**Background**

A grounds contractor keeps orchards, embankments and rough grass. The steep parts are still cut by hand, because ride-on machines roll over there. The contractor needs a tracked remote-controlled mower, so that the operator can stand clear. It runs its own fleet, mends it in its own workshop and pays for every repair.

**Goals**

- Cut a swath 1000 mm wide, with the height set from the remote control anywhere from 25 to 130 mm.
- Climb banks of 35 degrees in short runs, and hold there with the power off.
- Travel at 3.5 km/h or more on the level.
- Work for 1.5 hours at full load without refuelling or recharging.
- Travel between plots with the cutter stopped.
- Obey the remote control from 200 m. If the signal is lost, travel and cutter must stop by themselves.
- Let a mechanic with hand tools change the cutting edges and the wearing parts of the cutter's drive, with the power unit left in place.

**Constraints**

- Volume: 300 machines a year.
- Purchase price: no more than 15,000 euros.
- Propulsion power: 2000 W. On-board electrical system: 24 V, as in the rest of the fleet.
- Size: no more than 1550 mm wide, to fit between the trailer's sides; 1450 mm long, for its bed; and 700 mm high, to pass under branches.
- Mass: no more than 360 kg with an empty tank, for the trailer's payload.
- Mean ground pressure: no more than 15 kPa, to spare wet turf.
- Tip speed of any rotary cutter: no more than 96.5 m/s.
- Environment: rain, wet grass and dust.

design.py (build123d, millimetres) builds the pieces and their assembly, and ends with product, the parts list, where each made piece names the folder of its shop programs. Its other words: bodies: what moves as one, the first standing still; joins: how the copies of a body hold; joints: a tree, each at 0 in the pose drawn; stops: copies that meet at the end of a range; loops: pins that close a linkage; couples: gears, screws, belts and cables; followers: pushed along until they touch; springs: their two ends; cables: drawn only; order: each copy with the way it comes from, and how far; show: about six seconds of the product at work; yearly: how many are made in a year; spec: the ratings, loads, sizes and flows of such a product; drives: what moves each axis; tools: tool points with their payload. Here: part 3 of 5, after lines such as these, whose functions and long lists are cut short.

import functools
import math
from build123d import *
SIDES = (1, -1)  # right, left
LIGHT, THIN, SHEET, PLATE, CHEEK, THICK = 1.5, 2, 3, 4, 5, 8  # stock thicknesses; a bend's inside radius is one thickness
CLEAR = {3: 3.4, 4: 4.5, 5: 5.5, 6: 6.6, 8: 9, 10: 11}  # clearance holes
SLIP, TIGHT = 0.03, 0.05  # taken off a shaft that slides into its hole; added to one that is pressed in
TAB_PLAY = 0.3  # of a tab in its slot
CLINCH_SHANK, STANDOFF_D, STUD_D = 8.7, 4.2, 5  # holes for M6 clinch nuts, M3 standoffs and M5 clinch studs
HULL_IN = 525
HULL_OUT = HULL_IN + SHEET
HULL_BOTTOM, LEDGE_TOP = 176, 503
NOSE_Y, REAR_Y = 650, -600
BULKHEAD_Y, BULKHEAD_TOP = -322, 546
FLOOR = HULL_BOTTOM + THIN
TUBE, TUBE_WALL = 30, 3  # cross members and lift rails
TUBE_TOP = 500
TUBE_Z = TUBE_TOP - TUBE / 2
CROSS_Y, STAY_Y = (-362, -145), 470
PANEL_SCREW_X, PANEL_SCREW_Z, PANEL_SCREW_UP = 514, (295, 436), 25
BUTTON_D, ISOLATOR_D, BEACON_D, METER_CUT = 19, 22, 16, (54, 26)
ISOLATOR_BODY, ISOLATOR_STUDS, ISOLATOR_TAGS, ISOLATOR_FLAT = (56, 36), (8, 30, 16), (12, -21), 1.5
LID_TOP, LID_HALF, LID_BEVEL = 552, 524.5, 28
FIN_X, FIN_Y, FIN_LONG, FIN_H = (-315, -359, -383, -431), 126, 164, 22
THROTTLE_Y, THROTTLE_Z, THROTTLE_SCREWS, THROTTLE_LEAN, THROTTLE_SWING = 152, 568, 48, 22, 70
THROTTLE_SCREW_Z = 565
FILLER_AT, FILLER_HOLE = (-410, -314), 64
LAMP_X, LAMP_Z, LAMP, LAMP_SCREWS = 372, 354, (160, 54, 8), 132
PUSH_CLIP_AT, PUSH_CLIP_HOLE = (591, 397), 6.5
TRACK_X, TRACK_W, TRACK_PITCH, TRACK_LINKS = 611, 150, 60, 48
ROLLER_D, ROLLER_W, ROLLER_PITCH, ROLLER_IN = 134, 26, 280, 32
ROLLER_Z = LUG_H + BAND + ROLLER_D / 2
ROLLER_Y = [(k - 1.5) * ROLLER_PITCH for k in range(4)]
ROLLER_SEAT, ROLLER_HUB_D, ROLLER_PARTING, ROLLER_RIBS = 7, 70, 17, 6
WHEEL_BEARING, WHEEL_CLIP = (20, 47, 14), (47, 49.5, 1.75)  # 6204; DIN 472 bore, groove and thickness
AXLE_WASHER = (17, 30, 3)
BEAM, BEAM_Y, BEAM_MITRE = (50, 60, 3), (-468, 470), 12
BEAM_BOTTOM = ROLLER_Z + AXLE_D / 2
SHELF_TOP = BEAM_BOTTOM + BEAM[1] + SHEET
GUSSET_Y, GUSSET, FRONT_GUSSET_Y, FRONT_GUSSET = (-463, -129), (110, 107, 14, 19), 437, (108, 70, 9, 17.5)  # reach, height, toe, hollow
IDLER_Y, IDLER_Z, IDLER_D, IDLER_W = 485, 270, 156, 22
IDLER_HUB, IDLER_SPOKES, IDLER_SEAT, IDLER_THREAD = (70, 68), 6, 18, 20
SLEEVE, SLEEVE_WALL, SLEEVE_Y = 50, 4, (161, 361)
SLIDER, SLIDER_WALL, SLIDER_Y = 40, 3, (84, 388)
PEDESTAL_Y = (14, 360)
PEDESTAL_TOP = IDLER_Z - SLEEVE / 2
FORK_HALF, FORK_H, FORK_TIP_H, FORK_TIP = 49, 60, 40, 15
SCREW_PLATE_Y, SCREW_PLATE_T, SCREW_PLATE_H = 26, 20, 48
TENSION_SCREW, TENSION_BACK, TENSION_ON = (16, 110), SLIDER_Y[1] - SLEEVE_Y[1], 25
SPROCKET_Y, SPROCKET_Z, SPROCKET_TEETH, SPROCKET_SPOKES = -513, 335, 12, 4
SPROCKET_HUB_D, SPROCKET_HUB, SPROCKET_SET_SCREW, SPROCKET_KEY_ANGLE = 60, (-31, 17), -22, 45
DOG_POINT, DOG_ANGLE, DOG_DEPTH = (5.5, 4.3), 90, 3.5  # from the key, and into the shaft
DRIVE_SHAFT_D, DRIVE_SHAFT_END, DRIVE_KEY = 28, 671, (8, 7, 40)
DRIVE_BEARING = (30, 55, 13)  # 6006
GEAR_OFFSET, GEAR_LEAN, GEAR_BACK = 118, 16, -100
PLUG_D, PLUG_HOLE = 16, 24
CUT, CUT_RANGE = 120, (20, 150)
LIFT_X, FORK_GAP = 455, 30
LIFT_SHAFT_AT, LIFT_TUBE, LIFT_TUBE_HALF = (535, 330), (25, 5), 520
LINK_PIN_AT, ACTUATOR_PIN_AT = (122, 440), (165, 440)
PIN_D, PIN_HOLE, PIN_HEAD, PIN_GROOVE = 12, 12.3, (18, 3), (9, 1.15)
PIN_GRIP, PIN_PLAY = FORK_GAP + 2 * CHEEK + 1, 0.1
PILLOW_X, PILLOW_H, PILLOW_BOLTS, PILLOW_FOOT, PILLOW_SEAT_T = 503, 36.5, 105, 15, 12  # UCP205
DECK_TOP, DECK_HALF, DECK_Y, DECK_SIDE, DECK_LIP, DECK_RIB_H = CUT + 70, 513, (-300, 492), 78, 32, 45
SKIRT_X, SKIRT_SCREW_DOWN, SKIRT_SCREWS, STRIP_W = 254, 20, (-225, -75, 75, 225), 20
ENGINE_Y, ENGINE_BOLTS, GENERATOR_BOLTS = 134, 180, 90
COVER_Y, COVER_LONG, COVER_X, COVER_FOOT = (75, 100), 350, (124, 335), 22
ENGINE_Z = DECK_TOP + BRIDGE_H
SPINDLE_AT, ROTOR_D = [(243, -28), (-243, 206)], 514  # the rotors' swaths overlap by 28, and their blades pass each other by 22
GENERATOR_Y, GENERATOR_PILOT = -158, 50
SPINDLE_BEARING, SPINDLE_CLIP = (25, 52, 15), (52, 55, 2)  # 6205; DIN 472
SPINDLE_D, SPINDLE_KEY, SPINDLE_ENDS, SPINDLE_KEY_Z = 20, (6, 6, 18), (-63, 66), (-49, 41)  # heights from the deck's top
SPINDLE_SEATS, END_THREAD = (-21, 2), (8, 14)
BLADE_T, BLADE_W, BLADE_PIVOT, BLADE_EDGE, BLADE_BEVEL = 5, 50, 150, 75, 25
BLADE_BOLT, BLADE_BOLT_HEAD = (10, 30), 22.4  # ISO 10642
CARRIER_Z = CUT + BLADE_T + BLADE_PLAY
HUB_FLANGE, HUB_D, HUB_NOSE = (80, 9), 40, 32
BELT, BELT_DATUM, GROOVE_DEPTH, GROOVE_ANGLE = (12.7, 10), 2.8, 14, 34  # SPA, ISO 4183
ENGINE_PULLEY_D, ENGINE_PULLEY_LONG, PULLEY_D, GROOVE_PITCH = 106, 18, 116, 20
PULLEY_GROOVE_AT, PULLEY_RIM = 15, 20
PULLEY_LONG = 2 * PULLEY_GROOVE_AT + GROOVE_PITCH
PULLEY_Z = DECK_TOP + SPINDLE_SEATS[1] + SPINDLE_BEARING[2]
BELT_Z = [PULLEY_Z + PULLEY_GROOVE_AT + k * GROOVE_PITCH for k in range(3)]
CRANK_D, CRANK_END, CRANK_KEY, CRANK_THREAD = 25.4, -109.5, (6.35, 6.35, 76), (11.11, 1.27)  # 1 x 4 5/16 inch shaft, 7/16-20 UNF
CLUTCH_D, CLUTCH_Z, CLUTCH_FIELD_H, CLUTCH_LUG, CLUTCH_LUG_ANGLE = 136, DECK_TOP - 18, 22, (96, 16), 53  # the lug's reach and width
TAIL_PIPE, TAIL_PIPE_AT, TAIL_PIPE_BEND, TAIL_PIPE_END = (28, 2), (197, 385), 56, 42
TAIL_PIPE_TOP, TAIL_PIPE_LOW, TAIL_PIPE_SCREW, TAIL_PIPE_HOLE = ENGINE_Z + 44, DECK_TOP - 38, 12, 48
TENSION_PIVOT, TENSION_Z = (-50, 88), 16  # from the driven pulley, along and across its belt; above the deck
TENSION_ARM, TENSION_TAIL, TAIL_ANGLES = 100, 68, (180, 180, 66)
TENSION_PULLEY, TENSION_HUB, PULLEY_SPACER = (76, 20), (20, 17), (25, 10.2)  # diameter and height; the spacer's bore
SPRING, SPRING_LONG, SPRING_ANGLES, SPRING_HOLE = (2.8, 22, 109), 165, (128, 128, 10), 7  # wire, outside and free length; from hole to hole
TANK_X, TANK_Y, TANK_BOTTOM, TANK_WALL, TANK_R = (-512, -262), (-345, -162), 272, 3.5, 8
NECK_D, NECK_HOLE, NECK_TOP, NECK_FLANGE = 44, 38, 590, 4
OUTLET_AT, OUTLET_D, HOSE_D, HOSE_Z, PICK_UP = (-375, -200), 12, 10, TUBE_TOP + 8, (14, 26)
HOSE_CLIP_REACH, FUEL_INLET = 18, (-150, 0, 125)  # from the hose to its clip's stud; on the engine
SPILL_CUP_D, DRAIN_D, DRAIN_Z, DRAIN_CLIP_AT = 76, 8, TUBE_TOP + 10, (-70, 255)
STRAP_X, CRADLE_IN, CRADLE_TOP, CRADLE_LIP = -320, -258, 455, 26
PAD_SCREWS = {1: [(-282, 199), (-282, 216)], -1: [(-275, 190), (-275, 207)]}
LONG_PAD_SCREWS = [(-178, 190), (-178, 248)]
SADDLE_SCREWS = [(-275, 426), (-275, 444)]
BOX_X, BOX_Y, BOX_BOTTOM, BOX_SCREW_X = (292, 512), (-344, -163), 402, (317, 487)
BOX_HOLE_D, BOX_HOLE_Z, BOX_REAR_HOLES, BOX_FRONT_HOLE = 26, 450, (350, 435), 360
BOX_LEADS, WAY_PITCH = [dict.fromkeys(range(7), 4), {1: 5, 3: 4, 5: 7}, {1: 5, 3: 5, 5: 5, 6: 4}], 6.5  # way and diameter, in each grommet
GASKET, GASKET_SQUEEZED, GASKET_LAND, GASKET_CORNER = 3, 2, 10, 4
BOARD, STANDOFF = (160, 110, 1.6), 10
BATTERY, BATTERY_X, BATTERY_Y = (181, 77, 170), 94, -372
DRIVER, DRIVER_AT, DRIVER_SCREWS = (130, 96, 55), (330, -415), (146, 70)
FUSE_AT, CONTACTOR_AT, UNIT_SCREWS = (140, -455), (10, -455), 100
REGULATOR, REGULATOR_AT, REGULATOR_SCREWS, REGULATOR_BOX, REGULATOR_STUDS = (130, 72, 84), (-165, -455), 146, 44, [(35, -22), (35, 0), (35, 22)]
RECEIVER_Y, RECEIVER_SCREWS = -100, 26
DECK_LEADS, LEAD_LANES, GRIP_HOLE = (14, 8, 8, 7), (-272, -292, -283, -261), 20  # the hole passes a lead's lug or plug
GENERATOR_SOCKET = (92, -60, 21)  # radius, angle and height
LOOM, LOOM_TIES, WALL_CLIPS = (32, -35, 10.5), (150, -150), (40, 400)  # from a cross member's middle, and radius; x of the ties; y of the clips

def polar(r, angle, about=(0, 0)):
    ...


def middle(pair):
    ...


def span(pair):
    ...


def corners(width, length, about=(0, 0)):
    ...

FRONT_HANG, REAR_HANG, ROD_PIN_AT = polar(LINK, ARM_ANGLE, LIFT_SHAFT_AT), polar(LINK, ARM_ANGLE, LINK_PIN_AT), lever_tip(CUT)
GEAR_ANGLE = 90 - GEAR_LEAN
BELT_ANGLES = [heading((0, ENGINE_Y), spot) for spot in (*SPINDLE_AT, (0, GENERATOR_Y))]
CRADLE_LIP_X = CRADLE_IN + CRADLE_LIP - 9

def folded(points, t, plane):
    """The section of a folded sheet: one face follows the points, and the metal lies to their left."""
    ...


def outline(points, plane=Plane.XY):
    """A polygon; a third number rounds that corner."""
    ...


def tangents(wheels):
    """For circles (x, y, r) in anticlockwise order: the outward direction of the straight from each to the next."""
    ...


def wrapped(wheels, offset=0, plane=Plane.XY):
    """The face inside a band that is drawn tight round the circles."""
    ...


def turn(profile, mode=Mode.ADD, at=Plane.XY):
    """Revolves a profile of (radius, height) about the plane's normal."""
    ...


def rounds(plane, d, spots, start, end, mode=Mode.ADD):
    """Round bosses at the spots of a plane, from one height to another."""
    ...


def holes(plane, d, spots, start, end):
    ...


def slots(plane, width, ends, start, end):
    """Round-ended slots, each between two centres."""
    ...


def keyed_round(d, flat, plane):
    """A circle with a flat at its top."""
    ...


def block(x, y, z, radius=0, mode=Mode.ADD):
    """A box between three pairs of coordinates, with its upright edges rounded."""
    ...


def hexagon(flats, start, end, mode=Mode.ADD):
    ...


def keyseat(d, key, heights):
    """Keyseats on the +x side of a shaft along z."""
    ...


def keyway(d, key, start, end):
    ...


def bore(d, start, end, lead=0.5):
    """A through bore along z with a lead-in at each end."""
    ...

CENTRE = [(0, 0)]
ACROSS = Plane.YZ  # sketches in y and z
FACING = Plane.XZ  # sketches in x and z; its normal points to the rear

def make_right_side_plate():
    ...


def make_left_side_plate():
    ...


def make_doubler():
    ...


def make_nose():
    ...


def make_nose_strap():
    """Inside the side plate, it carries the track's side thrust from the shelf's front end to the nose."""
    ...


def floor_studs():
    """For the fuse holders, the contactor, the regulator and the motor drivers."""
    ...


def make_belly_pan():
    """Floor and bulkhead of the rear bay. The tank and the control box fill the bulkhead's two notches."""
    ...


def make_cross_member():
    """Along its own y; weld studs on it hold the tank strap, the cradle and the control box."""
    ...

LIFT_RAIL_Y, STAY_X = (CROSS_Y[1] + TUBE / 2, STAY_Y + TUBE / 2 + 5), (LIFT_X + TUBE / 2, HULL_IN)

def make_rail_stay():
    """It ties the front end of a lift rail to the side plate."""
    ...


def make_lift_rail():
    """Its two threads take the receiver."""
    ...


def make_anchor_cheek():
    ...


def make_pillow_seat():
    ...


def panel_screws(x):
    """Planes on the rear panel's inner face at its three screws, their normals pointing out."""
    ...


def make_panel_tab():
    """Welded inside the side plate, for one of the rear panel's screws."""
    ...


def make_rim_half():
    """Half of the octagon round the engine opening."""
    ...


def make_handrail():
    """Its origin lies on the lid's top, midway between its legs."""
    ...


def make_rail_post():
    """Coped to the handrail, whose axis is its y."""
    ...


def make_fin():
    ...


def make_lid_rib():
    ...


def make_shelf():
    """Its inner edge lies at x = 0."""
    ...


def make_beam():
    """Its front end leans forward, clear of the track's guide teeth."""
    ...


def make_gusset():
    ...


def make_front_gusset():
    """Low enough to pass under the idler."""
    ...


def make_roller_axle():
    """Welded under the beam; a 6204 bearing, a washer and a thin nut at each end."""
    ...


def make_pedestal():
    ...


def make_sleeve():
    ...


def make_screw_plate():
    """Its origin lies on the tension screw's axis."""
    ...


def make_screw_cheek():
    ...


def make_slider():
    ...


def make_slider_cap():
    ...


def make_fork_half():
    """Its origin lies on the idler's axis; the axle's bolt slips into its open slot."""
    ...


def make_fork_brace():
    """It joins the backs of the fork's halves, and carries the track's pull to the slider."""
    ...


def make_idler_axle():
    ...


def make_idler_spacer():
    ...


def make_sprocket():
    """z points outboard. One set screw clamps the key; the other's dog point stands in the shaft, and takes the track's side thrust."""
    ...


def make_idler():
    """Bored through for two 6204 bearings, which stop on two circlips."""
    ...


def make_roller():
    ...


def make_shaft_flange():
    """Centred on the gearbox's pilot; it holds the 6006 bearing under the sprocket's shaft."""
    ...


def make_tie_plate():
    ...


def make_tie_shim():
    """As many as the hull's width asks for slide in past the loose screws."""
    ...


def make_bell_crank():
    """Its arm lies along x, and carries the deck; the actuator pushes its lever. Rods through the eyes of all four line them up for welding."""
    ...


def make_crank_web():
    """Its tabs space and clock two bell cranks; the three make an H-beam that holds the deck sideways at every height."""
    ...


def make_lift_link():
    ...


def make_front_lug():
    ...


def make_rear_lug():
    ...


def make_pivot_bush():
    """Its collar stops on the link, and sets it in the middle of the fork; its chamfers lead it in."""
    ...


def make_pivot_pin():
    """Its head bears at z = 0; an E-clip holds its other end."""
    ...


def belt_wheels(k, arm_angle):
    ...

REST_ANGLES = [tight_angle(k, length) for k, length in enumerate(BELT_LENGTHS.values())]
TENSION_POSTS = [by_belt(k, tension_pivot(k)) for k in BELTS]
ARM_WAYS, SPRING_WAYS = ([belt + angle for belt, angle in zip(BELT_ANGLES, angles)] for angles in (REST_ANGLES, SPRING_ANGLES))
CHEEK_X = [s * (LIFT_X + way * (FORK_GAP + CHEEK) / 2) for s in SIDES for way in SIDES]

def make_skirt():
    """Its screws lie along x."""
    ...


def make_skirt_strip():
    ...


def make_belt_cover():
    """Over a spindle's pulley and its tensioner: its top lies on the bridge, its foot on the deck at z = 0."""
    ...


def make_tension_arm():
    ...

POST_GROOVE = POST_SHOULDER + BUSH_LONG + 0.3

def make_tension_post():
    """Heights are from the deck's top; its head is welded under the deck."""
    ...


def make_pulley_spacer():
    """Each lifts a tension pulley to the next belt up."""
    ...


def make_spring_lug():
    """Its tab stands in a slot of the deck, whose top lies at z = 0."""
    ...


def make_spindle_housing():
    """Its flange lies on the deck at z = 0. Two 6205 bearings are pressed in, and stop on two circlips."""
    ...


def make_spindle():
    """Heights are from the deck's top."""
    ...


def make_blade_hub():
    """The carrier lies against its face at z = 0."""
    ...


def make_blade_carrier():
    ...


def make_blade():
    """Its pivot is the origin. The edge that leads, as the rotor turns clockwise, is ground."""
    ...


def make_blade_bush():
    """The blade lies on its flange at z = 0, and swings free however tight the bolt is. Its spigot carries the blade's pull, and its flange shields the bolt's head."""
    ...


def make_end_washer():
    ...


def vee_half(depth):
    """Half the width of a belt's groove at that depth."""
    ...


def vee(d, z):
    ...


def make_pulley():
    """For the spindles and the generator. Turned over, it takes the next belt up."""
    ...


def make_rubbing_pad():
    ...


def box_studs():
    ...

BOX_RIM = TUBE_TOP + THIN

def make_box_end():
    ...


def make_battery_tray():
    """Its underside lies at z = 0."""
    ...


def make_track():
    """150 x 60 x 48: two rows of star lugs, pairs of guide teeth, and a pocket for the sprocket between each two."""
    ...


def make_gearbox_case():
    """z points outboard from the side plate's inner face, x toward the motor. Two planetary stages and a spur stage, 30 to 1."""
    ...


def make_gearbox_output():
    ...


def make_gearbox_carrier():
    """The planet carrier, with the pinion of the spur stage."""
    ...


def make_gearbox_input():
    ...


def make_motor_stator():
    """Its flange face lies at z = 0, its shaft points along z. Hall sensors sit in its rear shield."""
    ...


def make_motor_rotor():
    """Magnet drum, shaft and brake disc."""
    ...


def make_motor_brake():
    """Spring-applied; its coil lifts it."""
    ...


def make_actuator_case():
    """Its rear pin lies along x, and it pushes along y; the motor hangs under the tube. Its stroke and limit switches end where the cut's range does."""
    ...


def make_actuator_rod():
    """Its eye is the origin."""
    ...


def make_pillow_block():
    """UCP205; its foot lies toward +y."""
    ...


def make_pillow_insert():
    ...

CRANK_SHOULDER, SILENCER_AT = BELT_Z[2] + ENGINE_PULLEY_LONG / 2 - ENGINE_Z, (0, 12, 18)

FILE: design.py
def make_oil_cap():
    with BuildPart() as cap:
        turn([(0, 0), (23, 0), (23, 18, 3), (0, 18)])
        holes(Plane.XY, 5, [polar(24, 20 * k) for k in range(18)], 0, 18)
    return cap.part


STUB_AT = (TAIL_PIPE_AT[0] - SILENCER_AT[0], TAIL_PIPE_AT[1] - ENGINE_Y - SILENCER_AT[1], TAIL_PIPE_TOP - ENGINE_Z - SILENCER_AT[2])
STUB_D, STUB_WALL = TAIL_PIPE[0] - 2 * TAIL_PIPE[1] - 0.2, 2


def make_silencer():
    """In its wire guard; its outlet points down."""
    (x, y, z), stub = STUB_AT, STUB_D
    with BuildPart() as silencer:
        with BuildSketch(FACING.offset(-110)):
            with Locations((197, 80)):
                RectangleRounded(94, 100, 40)
        extrude(amount=-175)
        rounds(Plane.XY, stub, [(x, y)], z - 2 * TAIL_PIPE_SCREW, z + 10)
        holes(Plane.XY, stub - 2 * STUB_WALL, [(x, y)], z - 2 * TAIL_PIPE_SCREW, z + 30)
        holes(ACROSS, 4, [(y, z - TAIL_PIPE_SCREW)], x - stub, x + stub)
        for y in (122, 172, 222, 272):
            extrude(folded([(240, 45), (256, 45), (256, 144), (160, 144), (160, 110)], 3, FACING.offset(-y)), 3, dir=(0, 1, 0))
        for x, z in ((180, 142.5), (205, 142.5), (230, 142.5), (254.5, 120), (254.5, 80)):
            block((x - 1.5, x + 1.5), (112, 285), (z - 1.5, z + 1.5))
        block((225, 242), (122, 275), (45, 48))
    return silencer.part


def make_generator():
    """Its mounting face lies at z = 0. Its fan draws air through the slots in its top."""
    reach, angle, height = GENERATOR_SOCKET
    with BuildPart() as stator:
        turn([(0, -4), (GENERATOR_PILOT / 2, -4), (GENERATOR_PILOT / 2, 0), (78, 0), (78, 78), (72, 84), (0, 84)])
        for k in range(5):
            rounds(Plane.XY, 170, CENTRE, 12 + 13 * k, 17 + 13 * k)
        rounds(Plane((0, 0, height), z_dir=(*polar(1, angle), 0)), GRIP_HOLE, CENTRE, 70, reach)
        holes(Plane.XY, 100, CENTRE, 20, 70)
        slots(Plane.XY, 8, [(polar(25, 30 * k), polar(45, 30 * k)) for k in range(12)], 70, 84)
        for way in (45, 135):
            holes(Plane((0, 0, 33.5), z_dir=(*polar(1, way), 0)), 7, CENTRE, -80, 80)
        holes(Plane.XY, 28.05, CENTRE, -4, 80)
        holes(Plane.XY, 8, corners(GENERATOR_BOLTS, GENERATOR_BOLTS), 0, 18)
    return stator.part


GENERATOR_SHOULDER = BELT_Z[2] + PULLEY_GROOVE_AT - ENGINE_Z
GENERATOR_END = GENERATOR_SHOULDER - PULLEY_LONG + 1


def make_generator_rotor():
    r = (SPINDLE_D - SLIP) / 2
    with BuildPart() as rotor:
        turn([(0, GENERATOR_END), (r - 0.5, GENERATOR_END), (r, GENERATOR_END + 0.5), (r, GENERATOR_SHOULDER), (14, GENERATOR_SHOULDER), (14, 20.2), (49.5, 20.2),
            (49.5, 69.8), (14, 69.8), (14, 79), (0, 79)])
        keyseat(SPINDLE_D, SPINDLE_KEY, [GENERATOR_SHOULDER - PULLEY_LONG / 2])
        holes(Plane.XY, END_THREAD[0], CENTRE, GENERATOR_END, GENERATOR_END + END_THREAD[1])
    return rotor.part


def make_clutch_rotor():
    """Hub, armature, brake disc and pulley, from the crankshaft's washer at z = 0. Dead, its springs brake the pulley."""
    r, disc, hub = ENGINE_PULLEY_D / 2, CLUTCH_D / 2, HUB_D / 2
    grooves, top = [z - CLUTCH_Z for z in BELT_Z[:2]], ENGINE_Z + CRANK_SHOULDER - ENGINE_PULLEY_LONG - CLUTCH_Z
    face, low, high = CLUTCH_FIELD_H + 0.3, grooves[0] - 9, grooves[1] + 9
    with BuildPart() as rotor:
        turn([(0, 0), (hub, 0), (hub, face), (disc, face), (disc, face + 10), (disc - 3, face + 10), (disc - 3, face + 11), (disc, face + 11), (disc, low - 1), (r, low - 1),
            *[point for z in grooves for point in vee(ENGINE_PULLEY_D, z)], (r, high), (hub, high), (hub, top), (0, top)])
        bore(CRANK_D, 0, top)
        keyway(CRANK_D, CRANK_KEY, 0, top)
    return rotor.part


def make_clutch_field():
    """The coil, on its own bearing; its lug lies along x, and carries its socket."""
    (reach, width), deck = CLUTCH_LUG, DECK_TOP - CLUTCH_Z
    with BuildPart() as field:
        turn([(HUB_D / 2 + 0.05, 1), (CLUTCH_D / 2 - 3, 1), (CLUTCH_D / 2, 4), (CLUTCH_D / 2, CLUTCH_FIELD_H), (HUB_D / 2 + 0.05, CLUTCH_FIELD_H)])
        block((CLUTCH_D / 2 - 5, reach), (-(width + TAB_PLAY) / 2, (width - TAB_PLAY) / 2), (deck - SHEET + 0.5, CLUTCH_FIELD_H))
        block((CLUTCH_D / 2 + 3, reach), (-6, 6), (deck + 1, deck + 13), 2)
    return field.part


def make_tension_pulley():
    """A flat steel rim on a sealed bearing; z = 0 is the foot of its hub."""
    (d, width), mid, hub = TENSION_PULLEY, BELT_Z[0] - DECK_TOP - TENSION_Z - THICK / 2, TENSION_HUB[0] / 2 + 0.05
    half = [(hub, 4.5), (18, 4.5), (18, 1.5), (d / 2 - 2, 1.5), (d / 2 - 2, width / 2), (d / 2, width / 2)]
    return ring([*[(r, mid - z) for r, z in half], *[(r, mid + z) for r, z in half[::-1]]])


def make_tension_hub():
    d, height = TENSION_HUB
    return ring([(5.1, 0), (d / 2, 0), (d / 2, height), (5.1, height)])


def make_tension_spring():
    """Along x, from the hole in the arm's tail to the one in the lug; its hooks are crossed."""
    wire, d = SPRING[:2]
    r = (d - wire) / 2
    first, last = (SPRING_HOLE / 2 + math.sqrt((r - wire / 2) ** 2 - (t / 2) ** 2) for t in (THICK, PLATE))
    coil = (first + r, SPRING_LONG - last - r)
    with BuildPart() as spring:
        rounds(ACROSS, d, CENTRE, *coil)
        holes(ACROSS, d - 2 * wire, CENTRE, coil[0] + wire, coil[1] - wire)
        for x, way, normal in ((first, 1, (0, -1, 0)), (SPRING_LONG - last, -1, (0, 0, 1))):
            with Locations(Plane((x, 0, 0), x_dir=(way, 0, 0), z_dir=normal)):
                Torus(r, wire / 2, major_angle=250, align=None)
    return spring.part


def v_belt(k):
    """From the crankshaft at the origin to a pulley on x, and back behind its tension pulley."""
    wheels = belt_wheels(k, REST_ANGLES[k])
    out = tangents(wheels)[0]
    start = Plane((*polar(wheels[0][2], out), 0), x_dir=(*polar(1, out), 0), z_dir=(*polar(1, out - 90), 0))
    with BuildPart() as belt:
        sweep(outline([(0, -vee_half(0)), (0, vee_half(0)), (-BELT[1], vee_half(BELT[1])), (-BELT[1], -vee_half(BELT[1]))], start), wrapped(wheels).wire())
    return belt.part


# Bought: controls and electrics


def make_throttle_base():
    """z points away from the fin, x forward. The peg ends the lever's swing."""
    ears = [(way * THROTTLE_SCREWS / 2, THROTTLE_Z - THROTTLE_SCREW_Z) for way in SIDES]
    with BuildPart() as base:
        extrude(wrapped([(0, 0, 14), (*ears[0], 7)]), SHEET, dir=(0, 0, 1))
        mirror(about=Plane.YZ)
        turn([(0, SHEET), (4, SHEET), (4, 12), (7, 12), (7, 15, 2), (0, 15)])
        rounds(Plane.XY, 4, [polar(9.5, 180 - THROTTLE_LEAN)], SHEET, 7)
        holes(Plane.XY, CLEAR[5], ears, 0, SHEET)
    return base.part


def make_throttle_lever():
    with BuildPart() as lever:
        rounds(Plane.XY, 30, CENTRE, SHEET, 12)
        holes(Plane.XY, 2, [polar(15.2, angle) for angle in range(30, 331, 12)], 9, 12)  # serrations
        extrude(wrapped([(0, 0, 6), (72, 0, 3)], 0, Plane.XY.offset(8)), 4, dir=(0, 0, 1))
        block((55, 76), (-2, 2), (8, 22), 1.5)
        holes(Plane.XY, 8.1, CENTRE, SHEET, 12)
        with BuildSketch(Plane.XY.offset(SHEET)):
            SlotArc(CenterArc((0, 0), 9.5, 180, THROTTLE_SWING, mode=Mode.PRIVATE), 4.1)
        extrude(amount=4.5, mode=Mode.SUBTRACT)
    return lever.part


def make_filler_neck():
    """Its flange is spin-welded to the tank at z = 0."""
    r, pilot, high = NECK_D / 2, NECK_HOLE / 2 - 0.1, NECK_TOP - TUBE_TOP
    with BuildPart() as neck:
        turn([(pilot - 3, -TANK_WALL), (pilot, -TANK_WALL), (pilot, 0), (r + 3, 0), (r + 3, NECK_FLANGE), (r, NECK_FLANGE), (r, high), (r - 4, high), (r - 4, 8),
            (pilot - 3, NECK_FLANGE)])
    return neck.part


def make_tank_pad():
    """It keeps the tank off the cradle's nuts."""
    with BuildPart() as pad:
        block((THIN - HULL_IN, TANK_X[0]), (-260, -195), (300, 440))
    return pad.part


def make_fuel_cap():
    """It seats on the neck at z = 0."""
    with BuildPart() as cap:
        turn([(0, 0), (NECK_D / 2, 0), (NECK_D / 2, -10), (30, -10), (30, 2, 3), (10, 6), (0, 6)])
    return cap.part


def make_fuel_key():
    """With the spare that hangs from it."""
    with BuildPart() as key:
        block((-1, 1), (-4, 4), (0, 10))
        extrude(outline([(-8, 8), (8, 8), (12, 28, 4), (-12, 28, 4)], ACROSS), 4, both=True)
        extrude(outline([(-2, 24), (-30, 8), (-36, -18), (-34, -18), (-32, -1), (-28, 1), (-2, 16)], FACING), 4, both=True)
        extrude(outline([(-8, 21), (-30, 9), (-27, 3), (-6, 14)], FACING), 12, both=True)
    return key.part


def make_fuel_outlet():
    """An elbow with a tap. Its bush snaps behind the tank's top, which squeezes it by an eighth; the pick-up's hose hangs from its stem."""
    r, high = OUTLET_D / 2 + 0.5, HOSE_Z - TUBE_TOP
    with BuildPart() as outlet:
        turn([(0, -20), (3.5, -20), (3.5, -10), (r - 1.5, -10), (r + 0.5, -TANK_WALL), (r, -TANK_WALL), (r, 0), (10, 0), (10, 2), (7, 2), (7, high + 9), (0, high + 9)])
        rounds(FACING, HOSE_D, [(0, high)], -24, 0)
        rounds(FACING, HOSE_D + 2, [(0, high)], -20, -13)  # the clip on the hose's end
        block((-2, 2), (-13, 13), (high + 9, high + 19), 1.5)
        holes(Plane.XY, 5, CENTRE, -20, high + 2.5)
        holes(FACING, 5, [(0, high)], -24, 0)
    return outlet.part


def make_fuel_pick_up():
    """A weighted strainer on a limp hose; it follows the petrol to the tank's lowest corner."""
    r, half = PICK_UP[0] / 2, PICK_UP[1] / 2
    return ring([(0, -half), (r, -half, 3), (r, half - 6, 2), (3.5, half - 6), (3.5, half), (2.5, half), (2.5, 3 - half), (0, 3 - half)])


def make_spill_cup():
    """It grips the neck above its flange and reaches the lid; a hose drains it to the ground."""
    neck, r, high = NECK_D / 2 - 0.6, SPILL_CUP_D / 2, LID_TOP - THIN - TUBE_TOP - NECK_FLANGE
    drain = [(0, DRAIN_Z - TUBE_TOP - NECK_FLANGE)]
    with BuildPart() as cup:
        turn([(neck, 0), (r, 0), (r, high), (r - 2, high), (r - 2, 3), (neck + 3, 3), (neck + 3, 12), (neck, 12)])
        rounds(FACING, DRAIN_D, drain, -r - 10, 1.5 - r)
        holes(FACING, DRAIN_D - 3, drain, -r - 10, 4 - r)
    return cup.part


LAMP_WINDOW = (66, 36)


def make_lamp_housing():
    """Its back lies on the nose at z = 0."""
    w, h, t = LAMP[0] / 2, LAMP[1] / 2, LAMP[2]
    half = [(0, -h), (w - 8, 5 - h, 6), (w, 0), (w - 8, h - 5, 6)]
    with BuildPart() as housing:
        extrude(outline([*half, *[(-p[0], -p[1], *p[2:]) for p in half]]), t, dir=(0, 0, 1))
        rounds(Plane.XY, 13, CENTRE, -10, 0)
        for s in SIDES:
            block((s * 2, s * (2 + LAMP_WINDOW[0])), (-LAMP_WINDOW[1] / 2, LAMP_WINDOW[1] / 2), (t - 2, t), 6, Mode.SUBTRACT)
        holes(Plane.XY, 4, [(s * LAMP_SCREWS / 2, 0) for s in SIDES], 0, t - 2.5)
    return housing.part


def make_lamp_reflector():
    """Eight LEDs, each in its cup."""
    w, h = LAMP_WINDOW
    with BuildPart() as reflector:
        block((-w / 2, w / 2), (-h / 2, h / 2), (0, 2.5), 6)
        with Locations((0, 0, 0.6)):
            with GridLocations(15.5, 16, 4, 2):
                Cone(3, 7, 1.9, align=(Align.CENTER, Align.CENTER, Align.MIN), mode=Mode.SUBTRACT)
                Cylinder(2, 1.2, align=(Align.CENTER, Align.CENTER, Align.MIN))
    return reflector.part


def panel_part(d, length, front):
    """It bears on the panel at z = 0: a threaded body behind, two tags, and the profile that shows."""
    with BuildPart() as part:
        turn([(0, -length), (d / 2, -length), (d / 2, 0), *front])
        for s in SIDES:
            block((s * d / 4 - 0.5, s * d / 4 + 0.5), (-2, 2), (-length - 8, -length))
    return part.part


def make_start_button():
    return panel_part(BUTTON_D, 28, [(12, 0), (11, 2), (8, 2), (8, 1), (7.5, 1), (7.5, 2.5), (0, 2.5)])


def make_beacon():
    return panel_part(BEACON_D, 24, [(14, 0), (13, 2), (8, 2), (8, 7), (0, 7)])


def make_beacon_lens():
    with BuildPart() as lens:
        turn([(0, 7), (7, 7), (6, 19, 4), (0, 19)])
    return lens.part


ISOLATOR_BACK = -THIN - ISOLATOR_BODY[1]


def make_isolator():
    """Its body lies behind the panel, and the flat on its neck keeps it from turning. A barrier parts its M8 studs; the tags are its auxiliary contact."""
    half, (d, between, long), (apart, y) = ISOLATOR_BODY[0] / 2, ISOLATOR_STUDS, ISOLATOR_TAGS
    with BuildPart() as body:
        block((-half, half), (-half, half), (ISOLATOR_BACK, -THIN), 12)
        extrude(keyed_round(ISOLATOR_D, ISOLATOR_FLAT, Plane.XY.offset(-THIN)), THIN + 4, dir=(0, 0, 1))
        rounds(Plane.XY, d, [(s * between / 2, 0) for s in SIDES], ISOLATOR_BACK - long, ISOLATOR_BACK)
        block((-1, 1), (-14, 14), (ISOLATOR_BACK - long, ISOLATOR_BACK))
        for s in SIDES:
            block((s * apart / 2 - 0.4, s * apart / 2 + 0.4), (y - 3, y + 3), (ISOLATOR_BACK - 8, ISOLATOR_BACK))
        holes(Plane.XY, 10, CENTRE, -12, 4)
    return body.part


def make_isolator_nut():
    return ring([(ISOLATOR_D / 2, 0), (22, 0), (21, 4), (ISOLATOR_D / 2, 4)])


def make_isolator_knob():
    with BuildPart() as knob:
        turn([(0, -12), (5, -12), (5, 4), (18, 4), (17, 10, 2), (0, 10)])
        extrude(wrapped([(-11, 0, 6), (9, 0, 8)], 0, Plane.XY.offset(10)), 14, dir=(0, 0, 1))
    return knob.part


def panel_nut(d):
    with BuildPart() as nut:
        hexagon(d + 5, 0, 4)
        holes(Plane.XY, d, CENTRE, 0, 4)
    return nut.part


def make_voltmeter():
    """It snaps into the panel."""
    w, h = METER_CUT[0] / 2 - 0.1, METER_CUT[1] / 2 - 0.1
    with BuildPart() as meter:
        block((-w - 3, w + 3), (-h - 3, h + 3), (0, 3), 1.5)
        block((3 - w, w - 3), (3 - h, h - 3), (2, 3), mode=Mode.SUBTRACT)
        block((-w, w), (-h, h), (-22, 0))
        for s in SIDES:
            extrude(outline([(s * w, -THIN), (s * (w + 0.6), -THIN), (s * w, -THIN - 6)], FACING), 4, both=True)
    return meter.part


POLE = (72, -24)  # of a battery, from its middle


def make_battery():
    with BuildPart() as battery:
        block((-BATTERY[0] / 2, BATTERY[0] / 2), (-BATTERY[1] / 2, BATTERY[1] / 2), (0, BATTERY[2]), 4)
        fillet(battery.edges().group_by(Axis.Z)[0], 3)
        rounds(Plane.XY, 12, [(s * POLE[0], POLE[1]) for s in SIDES], BATTERY[2], BATTERY[2] + 8)
    return battery.part


DRIVER_STUDS = (-45, -15, 15, 45)  # plus, signal, minus, motor


def make_motor_driver():
    w, d, h = DRIVER[0] / 2, DRIVER[1] / 2, DRIVER[2]
    with BuildPart() as driver:
        block((-w - 16, w + 16), (-d, d), (0, SHEET), 4)
        block((-w, w), (-d, d), (SHEET, h), 4)
        for k in range(6):
            block((-w, w), (d - 9 - 8 * k, d - 5 - 8 * k), (h - 10, h), mode=Mode.SUBTRACT)
        rounds(Plane.XY, 14, [(x, 18 - d) for x in DRIVER_STUDS], h, h + 8)
        holes(Plane.XY, CLEAR[5], corners(*DRIVER_SCREWS), 0, SHEET)
    return driver.part


def make_regulator():
    """Its rectifier sits on a finned sink, under its own fan."""
    w, d, h = REGULATOR[0] / 2, REGULATOR[1] / 2, REGULATOR[2]
    fins, fan = h - 15, (d - w, 0)
    with BuildPart() as regulator:
        block((-REGULATOR_SCREWS / 2 - 8, REGULATOR_SCREWS / 2 + 8), (-d, d), (0, SHEET), 4)
        block((-w, w), (-d, d), (SHEET, 10))
        block((2 * d - w + 2, w), (-d, d), (10, REGULATOR_BOX), 4)
        for k in range(11):
            block((7 * k - w, 7 * k + 2 - w), (-d, d), (10, fins))
        block((-w, 2 * d - w), (-d, d), (fins, h), 4)
        holes(Plane.XY, 2 * d - 5, [fan], fins + 0.5, h - 2)
        holes(Plane.XY, 16, [polar(22, 45 * k, fan) for k in range(8)], fins, h)
        rounds(Plane.XY, 28, [fan], fins, h - 1)
        rounds(Plane.XY, 14, REGULATOR_STUDS, REGULATOR_BOX, REGULATOR_BOX + 8)
        holes(Plane.XY, CLEAR[5], [(s * REGULATOR_SCREWS / 2, 0) for s in SIDES], 0, SHEET)
    return regulator.part


def floor_unit(width, depth, height, radius, studs, screws=UNIT_SCREWS):
    """A box on a foot with two holes, with terminals on its top."""
    with BuildPart() as unit:
        block((-screws / 2 - 8, screws / 2 + 8), (-10, 10), (0, SHEET), 6)
        block((-width / 2, width / 2), (-depth / 2, depth / 2), (SHEET, height), radius)
        rounds(Plane.XY, 10, [(x, 0) for x in studs], height, height + 8)
        holes(Plane.XY, CLEAR[5], [(s * screws / 2, 0) for s in SIDES], 0, SHEET)
    return unit.part


def make_receiver():
    """It is screwed to the lift rail at z = 0; y points up from its screws."""
    with BuildPart() as receiver:
        block((-22, 22), (-70, -14), (8, 40), 4)
        block((-14, 14), (-82, -70), (12, 40), 2)
        block((-22, 22), (-20, 10), (0, SHEET), 3)
        block((-22, 22), (-20, -14), (0, 10))
        holes(Plane.XY, CLEAR[3], [(s * RECEIVER_SCREWS / 2, 0) for s in SIDES], 0, SHEET)
    return receiver.part


def grommet(hole, ways, sheet):
    """It sits in a sheet from z = 0 up; its small lip goes through first. Each way is a diameter and a place."""
    r, lip = hole / 2, hole / 2 + 3
    with BuildPart() as ring:
        turn([(0, -2), (r, -2), (r + 1, 0), (r, 0), (r, sheet), (lip, sheet), (lip, sheet + 2), (0, sheet + 2)])
        for d, spot in ways:
            holes(Plane.XY, d, [spot], -2, sheet + 2)
    return ring.part


def plain_grommet(hole, bore_d, sheet):
    return grommet(hole, [(bore_d, (0, 0))], sheet)


def way_at(place):
    """One of the seven ways through a grommet of the control box, seen from the rear."""
    return polar(WAY_PITCH * (place > 0), 60 * place)


def box_seal(k, side):
    """Split, so that it closes round its leads behind their plugs; side is 1 in the rear wall and -1 in the front."""
    return grommet(BOX_HOLE_D, [(d, (side * way_at(place)[0], way_at(place)[1])) for place, d in BOX_LEADS[k].items()], THIN)


def make_saddle_clip():
    half = span([z for _, z in SADDLE_SCREWS]) / 2
    with BuildPart() as clip:
        block((-half - 6, half + 6), (-6, 6), (0, 2), 2)
        block((-4, 4), (-6, 6), (0, 9))
        block((-3, 3), (-6, 6), (0, 7.5), mode=Mode.SUBTRACT)
        holes(Plane.XY, CLEAR[5], [(-half, 0), (half, 0)], 0, 2)
    return clip.part


def cable_loop(d):
    """The loop of a clip, on a foot that ends at z = 1; the cable runs along y."""
    block((-d / 2 - 2, d / 2 + 2), (-5, 5), (0, d + 2.5))
    block((-d / 2 - 0.1, d / 2 + 0.1), (-5, 5), (1, d + 1.1), mode=Mode.SUBTRACT)


def adhesive_clip(d):
    with BuildPart() as clip:
        block((-9.5, 9.5), (-9.5, 9.5), (0, 1), 2)
        cable_loop(d)
    return clip.part


def make_push_clip():
    """Its barb snaps through the side plate."""
    r = PUSH_CLIP_HOLE / 2
    with BuildPart() as clip:
        turn([(0, 0), (r - 0.05, 0), (r - 0.05, -SHEET), (r + 0.5, -SHEET), (2, -SHEET - 6), (0, -SHEET - 6)])
        cable_loop(5)
    return clip.part


def make_cable_tie():
    """Round a cross member, which lies along x, and the loom beside it."""
    r = TUBE_WALL + 1
    c = TUBE / 2 - r
    inside = [(c, c, r), (-c, c, r), (-c, -c, r), LOOM]
    with BuildPart() as tie:
        extrude(wrapped(inside, 1.2, ACROSS), 2.4, both=True)
        extrude(wrapped(inside, 0, ACROSS), 2.4, both=True, mode=Mode.SUBTRACT)
    return tie.part


def make_hose_clip():
    """Its stud stands at the origin, and the hose runs along y."""
    high = HOSE_Z - TUBE_TOP
    with BuildPart() as clip:
        block((-7, HOSE_CLIP_REACH), (-7.5, 7.5), (0, 2), 2)
        rounds(FACING, 2 * high - 0.2, [(HOSE_CLIP_REACH, high)], -7.5, 7.5)
        holes(FACING, HOSE_D, [(HOSE_CLIP_REACH, high)], -7.5, 7.5)
        holes(Plane.XY, CLEAR[5], CENTRE, 0, 2)
    return clip.part


# Bought: standard parts

HEXAGON = {5: (8, 3.5, 4.7, 6.2), 6: (10, 4, 5.2, 7), 8: (13, 5.3, 6.8, 9.2), 10: (16, 6.4, 8.4, 11.4), 11.11: (16, 7, 0, 0),
    16: (24, 10, 8, 0)}  # flats, head, nut, locknut
PITCH = {3: 0.5, 4: 0.7, 5: 0.8, 6: 1, 8: 1.25, 10: 1.5, 16: 2}


def shank(d, length):
    turn([(0, 0), (d / 2, 0), (d / 2, 0.6 - length), (d / 2 - 0.6, -length), (0, -length)])


def hex_bolt(d, length, flange=0):
    flats, head = HEXAGON[d][:2]
    with BuildPart() as bolt:
        hexagon(flats, 0, head + bool(flange))
        turn([(0, 0), (flats * 0.6, 0), (flats * 0.6, head + bool(flange) - flats / 15), (flats / 2, head + bool(flange)), (0, head + bool(flange))], Mode.INTERSECT)
        if flange:
            turn([(0, 0), (flange / 2, 0), (flange / 2, 1), (flats / 2 - 1, 2.2), (0, 2.2)])
        shank(d, length)
    return bolt.part


def cap_screw(d, length):
    head, key = {8: (13, 6)}[d]
    with BuildPart() as screw:
        rounds(Plane.XY, head, CENTRE, 0, d)
        hexagon(key, 0.45 * d, d, Mode.SUBTRACT)
        shank(d, length)
    return screw.part


def button_screw(d, length):
    head, height, key = {5: (9.5, 2.75, 3), 6: (10.5, 3.3, 4)}[d]
    with BuildPart() as screw:
        turn([(0, 0), (head / 2, 0), (head / 2, 0.4 * height, 0.8), (0.25 * head, height), (0, height)])
        hexagon(key, 0.4 * height, height, Mode.SUBTRACT)
        shank(d, length)
    return screw.part


def pan_screw(d, length):
    head, height = {3: (5.6, 2.4), 4: (8, 3.1)}[d]
    with BuildPart() as screw:
        turn([(0, 0), (head / 2, 0), (head / 2, height, 0.55 * height), (0, height)])
        with Locations((0, 0, height)):
            for angle in (0, 90):
                Box(0.55 * head, 0.12 * head, height, rotation=(0, 0, angle), mode=Mode.SUBTRACT)
        shank(d, length)
    return screw.part


def set_screw(d, length):
    with BuildPart() as screw:
        shank(d, length)
        hexagon(d / 2, -0.4 * length, 0, Mode.SUBTRACT)
    return screw.part


def dog_screw(d, length):
    point, long = DOG_POINT
    with BuildPart() as screw:
        shank(d, length - long)
        rounds(Plane.XY, point, CENTRE, -length, long - length)
        hexagon(d / 2, -0.3 * length, 0, Mode.SUBTRACT)
    return screw.part


def make_blade_bolt():
    """The top of its head lies at z = 0."""
    (d, length), head = BLADE_BOLT, BLADE_BOLT_HEAD / 2
    with BuildPart() as screw:
        turn([(0, 0), (head, 0), (d / 2, d / 2 - head), (0, d / 2 - head)])
        shank(d, length)
        hexagon(6, -4.4, 0, Mode.SUBTRACT)
    return screw.part


def make_blade_nut():
    """DIN 6926 M10."""
    with BuildPart() as body:
        turn([(0, 0), (10.9, 0), (10.9, 1.5), (7, 3), (0, 3)])
        hexagon(15, 0, 9)
        turn([(0, 9), (7.2, 9), (6.2, 11.4), (0, 11.4)])
        holes(Plane.XY, BLADE_BOLT[0], CENTRE, 0, 11.4)
    return body.part


def stud_bolt(length):
    with BuildPart() as stud:
        turn([(0, 0), (STUD_D / 2, 0), (STUD_D / 2, length - 0.6), (STUD_D / 2 - 0.6, length), (0, length)])
    return stud.part


def nut(d, locking=True):
    flats, _, height, total = HEXAGON[d]
    with BuildPart() as body:
        hexagon(flats, 0, height)
        if locking:
            turn([(0, height), (0.47 * flats, height), (0.4 * flats, total), (0, total)])
        holes(Plane.XY, d, CENTRE, 0, max(total, height))
    return body.part


def ring(profile):
    with BuildPart() as body:
        turn(profile)
    return body.part


def inner_ring(d, outside, width):
    r = (d + 0.32 * (outside - d)) / 2
    return ring([(d / 2, 0, 1), (r, 0), (r, width), (d / 2, width, 1)])


def outer_ring(d, outside, width):
    """With the balls and seals."""
    r, land = (d + 0.32 * (outside - d)) / 2 + 0.05, outside / 2 - 0.16 * (outside - d)
    return ring([(r, 0.3), (land, 0.3), (land, 0), (outside / 2, 0, 1), (outside / 2, width, 1), (land, width), (land, width - 0.3), (r, width - 0.3)])


def circlip(bore_d, groove, t):
    with BuildPart() as clip:
        rounds(Plane.XY, groove, CENTRE, 0, t)
        holes(Plane.XY, bore_d - 5, CENTRE, 0, t)
        eyes = [polar(bore_d / 2 - 3, way * 18) for way in SIDES]
        rounds(Plane.XY, 6.5, eyes, 0, t)
        holes(Plane.XY, 2.5, eyes, 0, t)
        block((0, groove), (-3, 3), (0, t), mode=Mode.SUBTRACT)
    return clip.part


def make_e_clip():
    """DIN 6799 9; it opens toward +x."""
    with BuildPart() as clip:
        rounds(Plane.XY, 18.5, CENTRE, 0, 1.1)
        holes(Plane.XY, PIN_GROOVE[0], CENTRE, 0, 1.1)
        block((0, 10), (-3.8, 3.8), (0, 1.1), mode=Mode.SUBTRACT)
    return clip.part


def parallel_key(key):
    """DIN 6885 A, along z, with its underside at x = 0."""
    with BuildPart() as body:
        with BuildSketch(ACROSS):
            SlotOverall(key[2], key[0], rotation=90)
        extrude(amount=key[1])
    return body.part


# Places

UP, DOWN, FORWARD, BACK = (0, 0, 1), (0, 0, -1), (0, 1, 0), (0, -1, 0)


def at(x, y, z, axis=UP, x_dir=(1, 0, 0)):
    return Plane((x, y, z), x_dir=x_dir, z_dir=axis).location


def out(side, x, y, z, angle=0, way=1):
    """On that side of the machine, z pointing outboard (way -1: inboard), x at that angle above forward."""
    return at(side * x, y, z, (side * way, 0, 0), (0, *polar(1, angle)))


def up(height, angle=0):
    return Location((0, 0, height), (0, 0, angle))


def under(x, y, height):
    """Pointing down, as a bolt that goes in from below."""
    return at(x, y, height, DOWN)


ROLLERS = [at(s * TRACK_X + way * ROLLER_IN, y, ROLLER_Z, (way, 0, 0), FORWARD) for s in SIDES for y in ROLLER_Y for way in SIDES]
IDLER_HALVES = [out(s, TRACK_X, IDLER_Y, IDLER_Z, 0, way) for s in SIDES for way in SIDES]
GEARBOXES = [out(s, HULL_IN, SPROCKET_Y, SPROCKET_Z, GEAR_ANGLE) for s in SIDES]
GEAR_INPUTS = [place * Pos(GEAR_OFFSET, 0) for place in GEARBOXES]
MOTORS = [place * up(GEAR_BACK, s * 90) for s, place in zip(SIDES, GEAR_INPUTS)]  # terminal boxes forward
SPROCKETS = [out(s, TRACK_X, SPROCKET_Y, SPROCKET_Z) for s in SIDES]
DRIVE_SHAFTS = [place * up(HULL_IN - TRACK_X, SPROCKET_KEY_ANGLE) for place in SPROCKETS]

PIVOTS = [LINK_PIN_AT, ACTUATOR_PIN_AT, ROD_PIN_AT, FRONT_HANG, REAR_HANG]
PINS = [out(s, LIFT_X - FORK_GAP / 2 - CHEEK, *spot, 90) for s in SIDES for spot in PIVOTS]
PILLOWS = [at(s * PILLOW_X, *LIFT_SHAFT_AT, (-s, 0, 0), (0, 0, s)) for s in SIDES]
SPINDLES = [Location((*spot, DECK_TOP), (0, 0, angle)) for spot, angle in zip(SPINDLE_AT, (0, 90))]
HOUSINGS = [Location((*spot, DECK_TOP), (0, 0, angle)) for spot, angle in zip(SPINDLE_AT, BELT_ANGLES)]
CARRIERS = [place * up(CARRIER_Z - DECK_TOP) for place in SPINDLES]
BLADES = [place * up(CUT - DECK_TOP, angle) * Pos(BLADE_PIVOT, 0) for place in SPINDLES for angle in (0, 180)]
ENGINE, GENERATOR = Pos(0, ENGINE_Y, ENGINE_Z), Pos(0, GENERATOR_Y, ENGINE_Z)
OVER = Rot(180, 0, 0)
CLUTCH = Pos(0, ENGINE_Y, CLUTCH_Z)
PULLEYS = [SPINDLES[0] * up(PULLEY_Z - DECK_TOP), SPINDLES[1] * up(PULLEY_Z + PULLEY_LONG - DECK_TOP) * OVER, GENERATOR * up(GENERATOR_SHOULDER) * OVER]
SHAFT_ENDS = [
    *[place * OVER for place in CARRIERS],
    *[place * up(PULLEY_Z + PULLEY_LONG - DECK_TOP) for place in SPINDLES],
    GENERATOR * up(GENERATOR_SHOULDER - PULLEY_LONG) * OVER,
    CLUTCH * OVER,
]
ARMS = [Pos(*spot) * up(DECK_TOP + TENSION_Z, way) for spot, way in zip(TENSION_POSTS, ARM_WAYS)]
ARM_TIPS = [place * Pos(TENSION_ARM, 0, THICK / 2) for place in ARMS]
TENSION_PULLEYS = [place * up(k * GROOVE_PITCH) for k, place in enumerate(ARM_TIPS)]
ARM_BOLTS = {name: THICK + k * GROOVE_PITCH + TENSION_HUB[1] for k, name in enumerate(("Short arm bolt", "Arm bolt", "Long arm bolt"))}
BUSHES = [*[out(s, LIFT_X, *spot) for s in SIDES for spot in (LINK_PIN_AT, REAR_HANG, FRONT_HANG)], *ARMS]
CLIPS = [*[place * up(PIN_GRIP) for place in PINS], *[place * up(POST_GROOVE - TENSION_Z) for place in ARMS]]
COVERS = [Pos(0, y) * up(DECK_TOP, angle) for y, angle in zip(COVER_Y, (0, 180))]
PANEL_SCREWS = [plane.location for s in SIDES for plane in panel_screws(s * PANEL_SCREW_X)]
SKIRTS = [at(s * SKIRT_X, DECK_Y[1], DECK_TOP - SKIRT_SCREW_DOWN, FORWARD, (-1, 0, 0)) for s in SIDES]
LAMPS = [at(s * LAMP_X, NOSE_Y, LAMP_Z, FORWARD, (-1, 0, 0)) for s in SIDES]
THROTTLE = at(FIN_X[0] - SHEET / 2, THROTTLE_Y, THROTTLE_Z, (-1, 0, 0), FORWARD)
THROTTLE_EARS = [THROTTLE * Pos(way * THROTTLE_SCREWS / 2, THROTTLE_Z - THROTTLE_SCREW_Z) for way in SIDES]
PAD_SPOTS = [(s, spot) for s, spots in ((1, PAD_SCREWS[1]), (-1, PAD_SCREWS[-1]), (-1, LONG_PAD_SCREWS)) for spot in spots]
BOARD_Z, BOX_COVER_Z = BOX_BOTTOM + STANDOFF, BOX_RIM + GASKET_SQUEEZED
PICK_UP_AT, HOSE_CLIP = (*FILLER_AT, TANK_BOTTOM + TANK_WALL + PICK_UP[0] / 2), Pos(OUTLET_AT[0] - HOSE_CLIP_REACH, CROSS_Y[1], TUBE_TOP)
BATTERY_TOP = FLOOR + THIN + BATTERY[2]
LIFT_RAIL_IN, SADDLE_Z = LIFT_X - TUBE / 2, middle([z for _, z in SADDLE_SCREWS])


def on_panel(spot):
    return at(spot[0], REAR_Y, spot[1], BACK)


def in_bulkhead(spot):
    return at(spot[0], BULKHEAD_Y - THIN, spot[1], FORWARD)


def between(side, screws):
    """On the inside of a side plate, midway between two screws that stand one above the other."""
    return out(side, HULL_IN, screws[0][0], middle([z for _, z in screws]), 90, -1)


if __name__ == "__main__":
    doubler, cross_member, lift_rail, anchor_cheek, pillow_seat, panel_tab = make_doubler(), make_cross_member(), make_lift_rail(), make_anchor_cheek(), make_pillow_seat(), make_panel_tab()
    shelf, beam, main_gusset, front_gusset, roller_axle, pedestal, sleeve = make_shelf(), make_beam(), make_gusset(), make_front_gusset(), make_roller_axle(), make_pedestal(), make_sleeve()
    screw_plate, screw_cheek, slider, slider_cap, fork_half, idler_axle, idler_spacer = make_screw_plate(), make_screw_cheek(), make_slider(), make_slider_cap(), make_fork_half(), make_idler_axle(), make_idler_spacer()
    rail_stay, rim_half, handrail, rail_post, fin, lid_rib = make_rail_stay(), make_rim_half(), make_handrail(), make_rail_post(), make_fin(), make_lid_rib()
    fork_brace, tie_plate, tie_shim, belt_cover, box_end = make_fork_brace(), make_tie_plate(), make_tie_shim(), make_belt_cover(), make_box_end()
    rotor_arm, tension_post, pulley_spacer, spring_lug = make_tension_arm(), make_tension_post(), make_pulley_spacer(), make_spring_lug()
    tension_pulley, tension_hub, tension_spring, crank_web = make_tension_pulley(), make_tension_hub(), make_tension_spring(), make_crank_web()
    wall_clip, cable_tie, blade_bolt, blade_nut = adhesive_clip(5), make_cable_tie(), make_blade_bolt(), make_blade_nut()
    nose_strap = make_nose_strap()
    roller, idler, sprocket, track, shaft_flange = make_roller(), make_idler(), make_sprocket(), make_track(), make_shaft_flange()
    gearbox_case, gearbox_output, gearbox_carrier, gearbox_input = make_gearbox_case(), make_gearbox_output(), make_gearbox_carrier(), make_gearbox_input()
    motor_stator, motor_rotor, motor_brake = make_motor_stator(), make_motor_rotor(), make_motor_brake()
    bell_crank, lift_link, front_lug, rear_lug, pivot_bush, pivot_pin, e_clip = make_bell_crank(), make_lift_link(), make_front_lug(), make_rear_lug(), make_pivot_bush(), make_pivot_pin(), make_e_clip()
    actuator_case, actuator_rod, pillow_block, pillow_insert = make_actuator_case(), make_actuator_rod(), make_pillow_block(), make_pillow_insert()
    skirt, skirt_strip, spindle_housing, spindle, blade_hub, blade_carrier = make_skirt(), make_skirt_strip(), make_spindle_housing(), make_spindle(), make_blade_hub(), make_blade_carrier()
    blade, blade_bush, end_washer, pulley, short_pad = make_blade(), make_blade_bush(), make_end_washer(), make_pulley(), make_rubbing_pad()
    battery, battery_tray, motor_driver, lamp_housing, lamp_reflector = make_battery(), make_battery_tray(), make_motor_driver(), make_lamp_housing(), make_lamp_reflector()
    wheel_inner, wheel_outer, wheel_clip = inner_ring(*WHEEL_BEARING), outer_ring(*WHEEL_BEARING), circlip(*WHEEL_CLIP)
    drive_inner, drive_outer = inner_ring(*DRIVE_BEARING), outer_ring(*DRIVE_BEARING)
    spindle_inner, spindle_outer, spindle_clip = inner_ring(*SPINDLE_BEARING), outer_ring(*SPINDLE_BEARING), circlip(*SPINDLE_CLIP)
    drive_key, spindle_key, plug_grommet = parallel_key(DRIVE_KEY), parallel_key(SPINDLE_KEY), plain_grommet(PLUG_HOLE, PLUG_D, SHEET)
    flange_m6x10, flange_m8x16, flange_m10x20, flange_m10x25 = hex_bolt(6, 10, 14), hex_bolt(8, 16, 17), hex_bolt(10, 20, 21), hex_bolt(10, 25, 21)
    hex_m5x16, hex_m8x20, hex_m8x190, tension_screw = hex_bolt(5, 16), hex_bolt(8, 20), hex_bolt(8, 190), hex_bolt(*TENSION_SCREW)
    cap_m8x25, button_m5x12, button_m6x12, button_m6x20 = cap_screw(8, 25), button_screw(5, 12), button_screw(6, 12), button_screw(6, 20)
    pan_m3x6, pan_m4x6, pan_m4x12, set_m6x6, set_m8x12 = pan_screw(3, 6), pan_screw(4, 6), pan_screw(4, 12), set_screw(6, 6), set_screw(8, 12)
    nut_m5, nut_m6, nut_m8, axle_nut, stud_m5x12, stud_m5x15, stud_m5x16 = nut(5), nut(6), nut(8), nut(16, locking=False), stud_bolt(12), stud_bolt(15), stud_bolt(16)
    dog_m8x16, arm_bolts = dog_screw(8, 16), [hex_bolt(10, length, 21) for length in ARM_BOLTS.values()]
    axle_washer = ring([(r / 2, z) for r, z in ((AXLE_WASHER[0], 0), (AXLE_WASHER[1], 0), AXLE_WASHER[1:], AXLE_WASHER[::2])])
    hull_grips, deck_grips = ([plain_grommet(GRIP_HOLE, d, t) for d in DECK_LEADS] for t in (THIN, SHEET))
    clinch_nut = ring([(3, -0.9), (CLINCH_SHANK / 2, -0.9), (CLINCH_SHANK / 2, 0), (5.5, 0), (5.5, 4), (3, 4)])
    standoff = ring([(1.5, 0), (STANDOFF_D / 2, 0), (STANDOFF_D / 2, STANDOFF), (1.5, STANDOFF)])
    across = Rot(0, 0, -90)

    assembly = Compound(children=[
        Location() * make_belly_pan(),  # Belly pan-1
        *[Pos(*spot, HULL_BOTTOM) * stud_m5x15 for spot in floor_studs()],  # Floor stud
        Pos(HULL_IN, 0) * make_right_side_plate(),  # Right side plate-1
        Pos(-HULL_IN, 0) * make_left_side_plate(),  # Left side plate-1
        Location() * make_nose(),  # Nose-1
        *[Pos(s * (HULL_IN - CHEEK / 2), 0) * nose_strap for s in SIDES],  # Nose strap
        *[Pos(0, y, TUBE_Z) * across * cross_member for y in CROSS_Y],  # Cross member
        *[Pos(STRAP_X, y, TUBE_TOP) * stud_m5x12 for y in CROSS_Y],  # Strap stud
        *[Pos(*spot, TUBE_TOP) * stud_m5x16 for spot in box_studs()],  # Box stud
        *[under(CRADLE_LIP_X, y, TUBE_TOP - TUBE) * stud_m5x12 for y in CROSS_Y],  # Cradle stud
        *[Pos(s * middle(STAY_X), STAY_Y, TUBE_Z) * across * rail_stay for s in SIDES],  # Rail stay
        *[Pos(s * BATTERY_X, BATTERY_Y, FLOOR) * battery_tray for s in SIDES],  # Battery tray
        *[Pos(s * LIFT_X, middle(LIFT_RAIL_Y), TUBE_Z) * lift_rail for s in SIDES],  # Lift rail
        *[Pos(x, 0) * anchor_cheek for x in CHEEK_X],  # Anchor cheek
        *[at(s * PILLOW_X, LIFT_SHAFT_AT[0] + PILLOW_H, LIFT_SHAFT_AT[1], FORWARD) * pillow_seat for s in SIDES],  # Pillow seat
        *[place * OVER * panel_tab for place in PANEL_SCREWS],  # Panel tab
        *[Pos(s * (HULL_OUT + SHEET / 2), 0) * doubler for s in SIDES],  # Doubler
        *[at(s * HULL_OUT, 0, SHELF_TOP - SHEET / 2, (0, 0, s), (s, 0, 0)) * shelf for s in SIDES],  # Shelf
        *[at(s * HULL_OUT, y, SHELF_TOP, UP, (s, 0, 0)) * main_gusset for s in SIDES for y in GUSSET_Y],  # Gusset
        *[at(s * HULL_OUT, FRONT_GUSSET_Y, SHELF_TOP, UP, (s, 0, 0)) * front_gusset for s in SIDES],  # Front gusset
        *[Pos(s * TRACK_X, middle(BEAM_Y), BEAM_BOTTOM + BEAM[1] / 2) * beam for s in SIDES],  # Beam
        *[out(s, TRACK_X, y, ROLLER_Z) * roller_axle for s in SIDES for y in ROLLER_Y],  # Roller axle
        *[Pos(s * TRACK_X, middle(PEDESTAL_Y), middle((SHELF_TOP, PEDESTAL_TOP))) * pedestal for s in SIDES],  # Pedestal
        *[Pos(s * TRACK_X, middle(SLEEVE_Y), IDLER_Z) * sleeve for s in SIDES],  # Sleeve
        *[at(s * TRACK_X, SCREW_PLATE_Y, IDLER_Z, FORWARD, (-1, 0, 0)) * screw_plate for s in SIDES],  # Screw plate
        *[Pos(s * (TRACK_X + way * (SLEEVE + PLATE) / 2), SCREW_PLATE_Y, IDLER_Z) * screw_cheek for s in SIDES for way in SIDES],  # Screw cheek
        *[place * roller for place in ROLLERS],  # Roller
        *[place * up(ROLLER_SEAT) * wheel_inner for place in ROLLERS],  # Roller bearing inner ring
        *[place * up(ROLLER_SEAT) * wheel_outer for place in ROLLERS],  # Roller bearing outer ring
        *[place * up(ROLLER_SEAT + WHEEL_BEARING[2]) * wheel_clip for place in ROLLERS],  # Roller circlip
        *[place * up(ROLLER_SEAT + WHEEL_BEARING[2]) * axle_washer for place in ROLLERS],  # Axle washer
        *[place * up(ROLLER_SEAT + WHEEL_BEARING[2] + AXLE_WASHER[2]) * axle_nut for place in ROLLERS],  # Axle nut
        *[Pos(s * TRACK_X, middle(SLIDER_Y), IDLER_Z) * slider for s in SIDES],  # Slider
        *[at(s * TRACK_X, SLIDER_Y[0], IDLER_Z, BACK) * slider_cap for s in SIDES],  # Slider cap
        *[Location((s * TRACK_X, IDLER_Y, IDLER_Z), (0, angle, 0)) * fork_half for s in SIDES for angle in (0, 180)],  # Fork half
        *[at(s * TRACK_X, SLIDER_Y[1] + CHEEK, IDLER_Z, FORWARD) * fork_brace for s in SIDES],  # Fork brace
        *[place * idler for place in IDLER_HALVES[::2]],  # Idler
        *[place * idler_axle for place in IDLER_HALVES[::2]],  # Idler axle
        *[place * up(IDLER_SEAT) * wheel_inner for place in IDLER_HALVES],  # Idler bearing inner ring
        *[place * up(IDLER_SEAT) * wheel_outer for place in IDLER_HALVES],  # Idler bearing outer ring
        *[place * up(IDLER_SEAT - WHEEL_CLIP[2]) * wheel_clip for place in IDLER_HALVES],  # Idler circlip
        *[place * up(IDLER_SEAT + WHEEL_BEARING[2]) * idler_spacer for place in IDLER_HALVES],  # Idler spacer
        *[place * up(FORK_HALF) * flange_m10x20 for place in IDLER_HALVES],  # Idler bolt
        *[at(s * TRACK_X, SLIDER_Y[0] - CHEEK - TENSION_SCREW[1], IDLER_Z, BACK) * tension_screw for s in SIDES],  # Tension screw
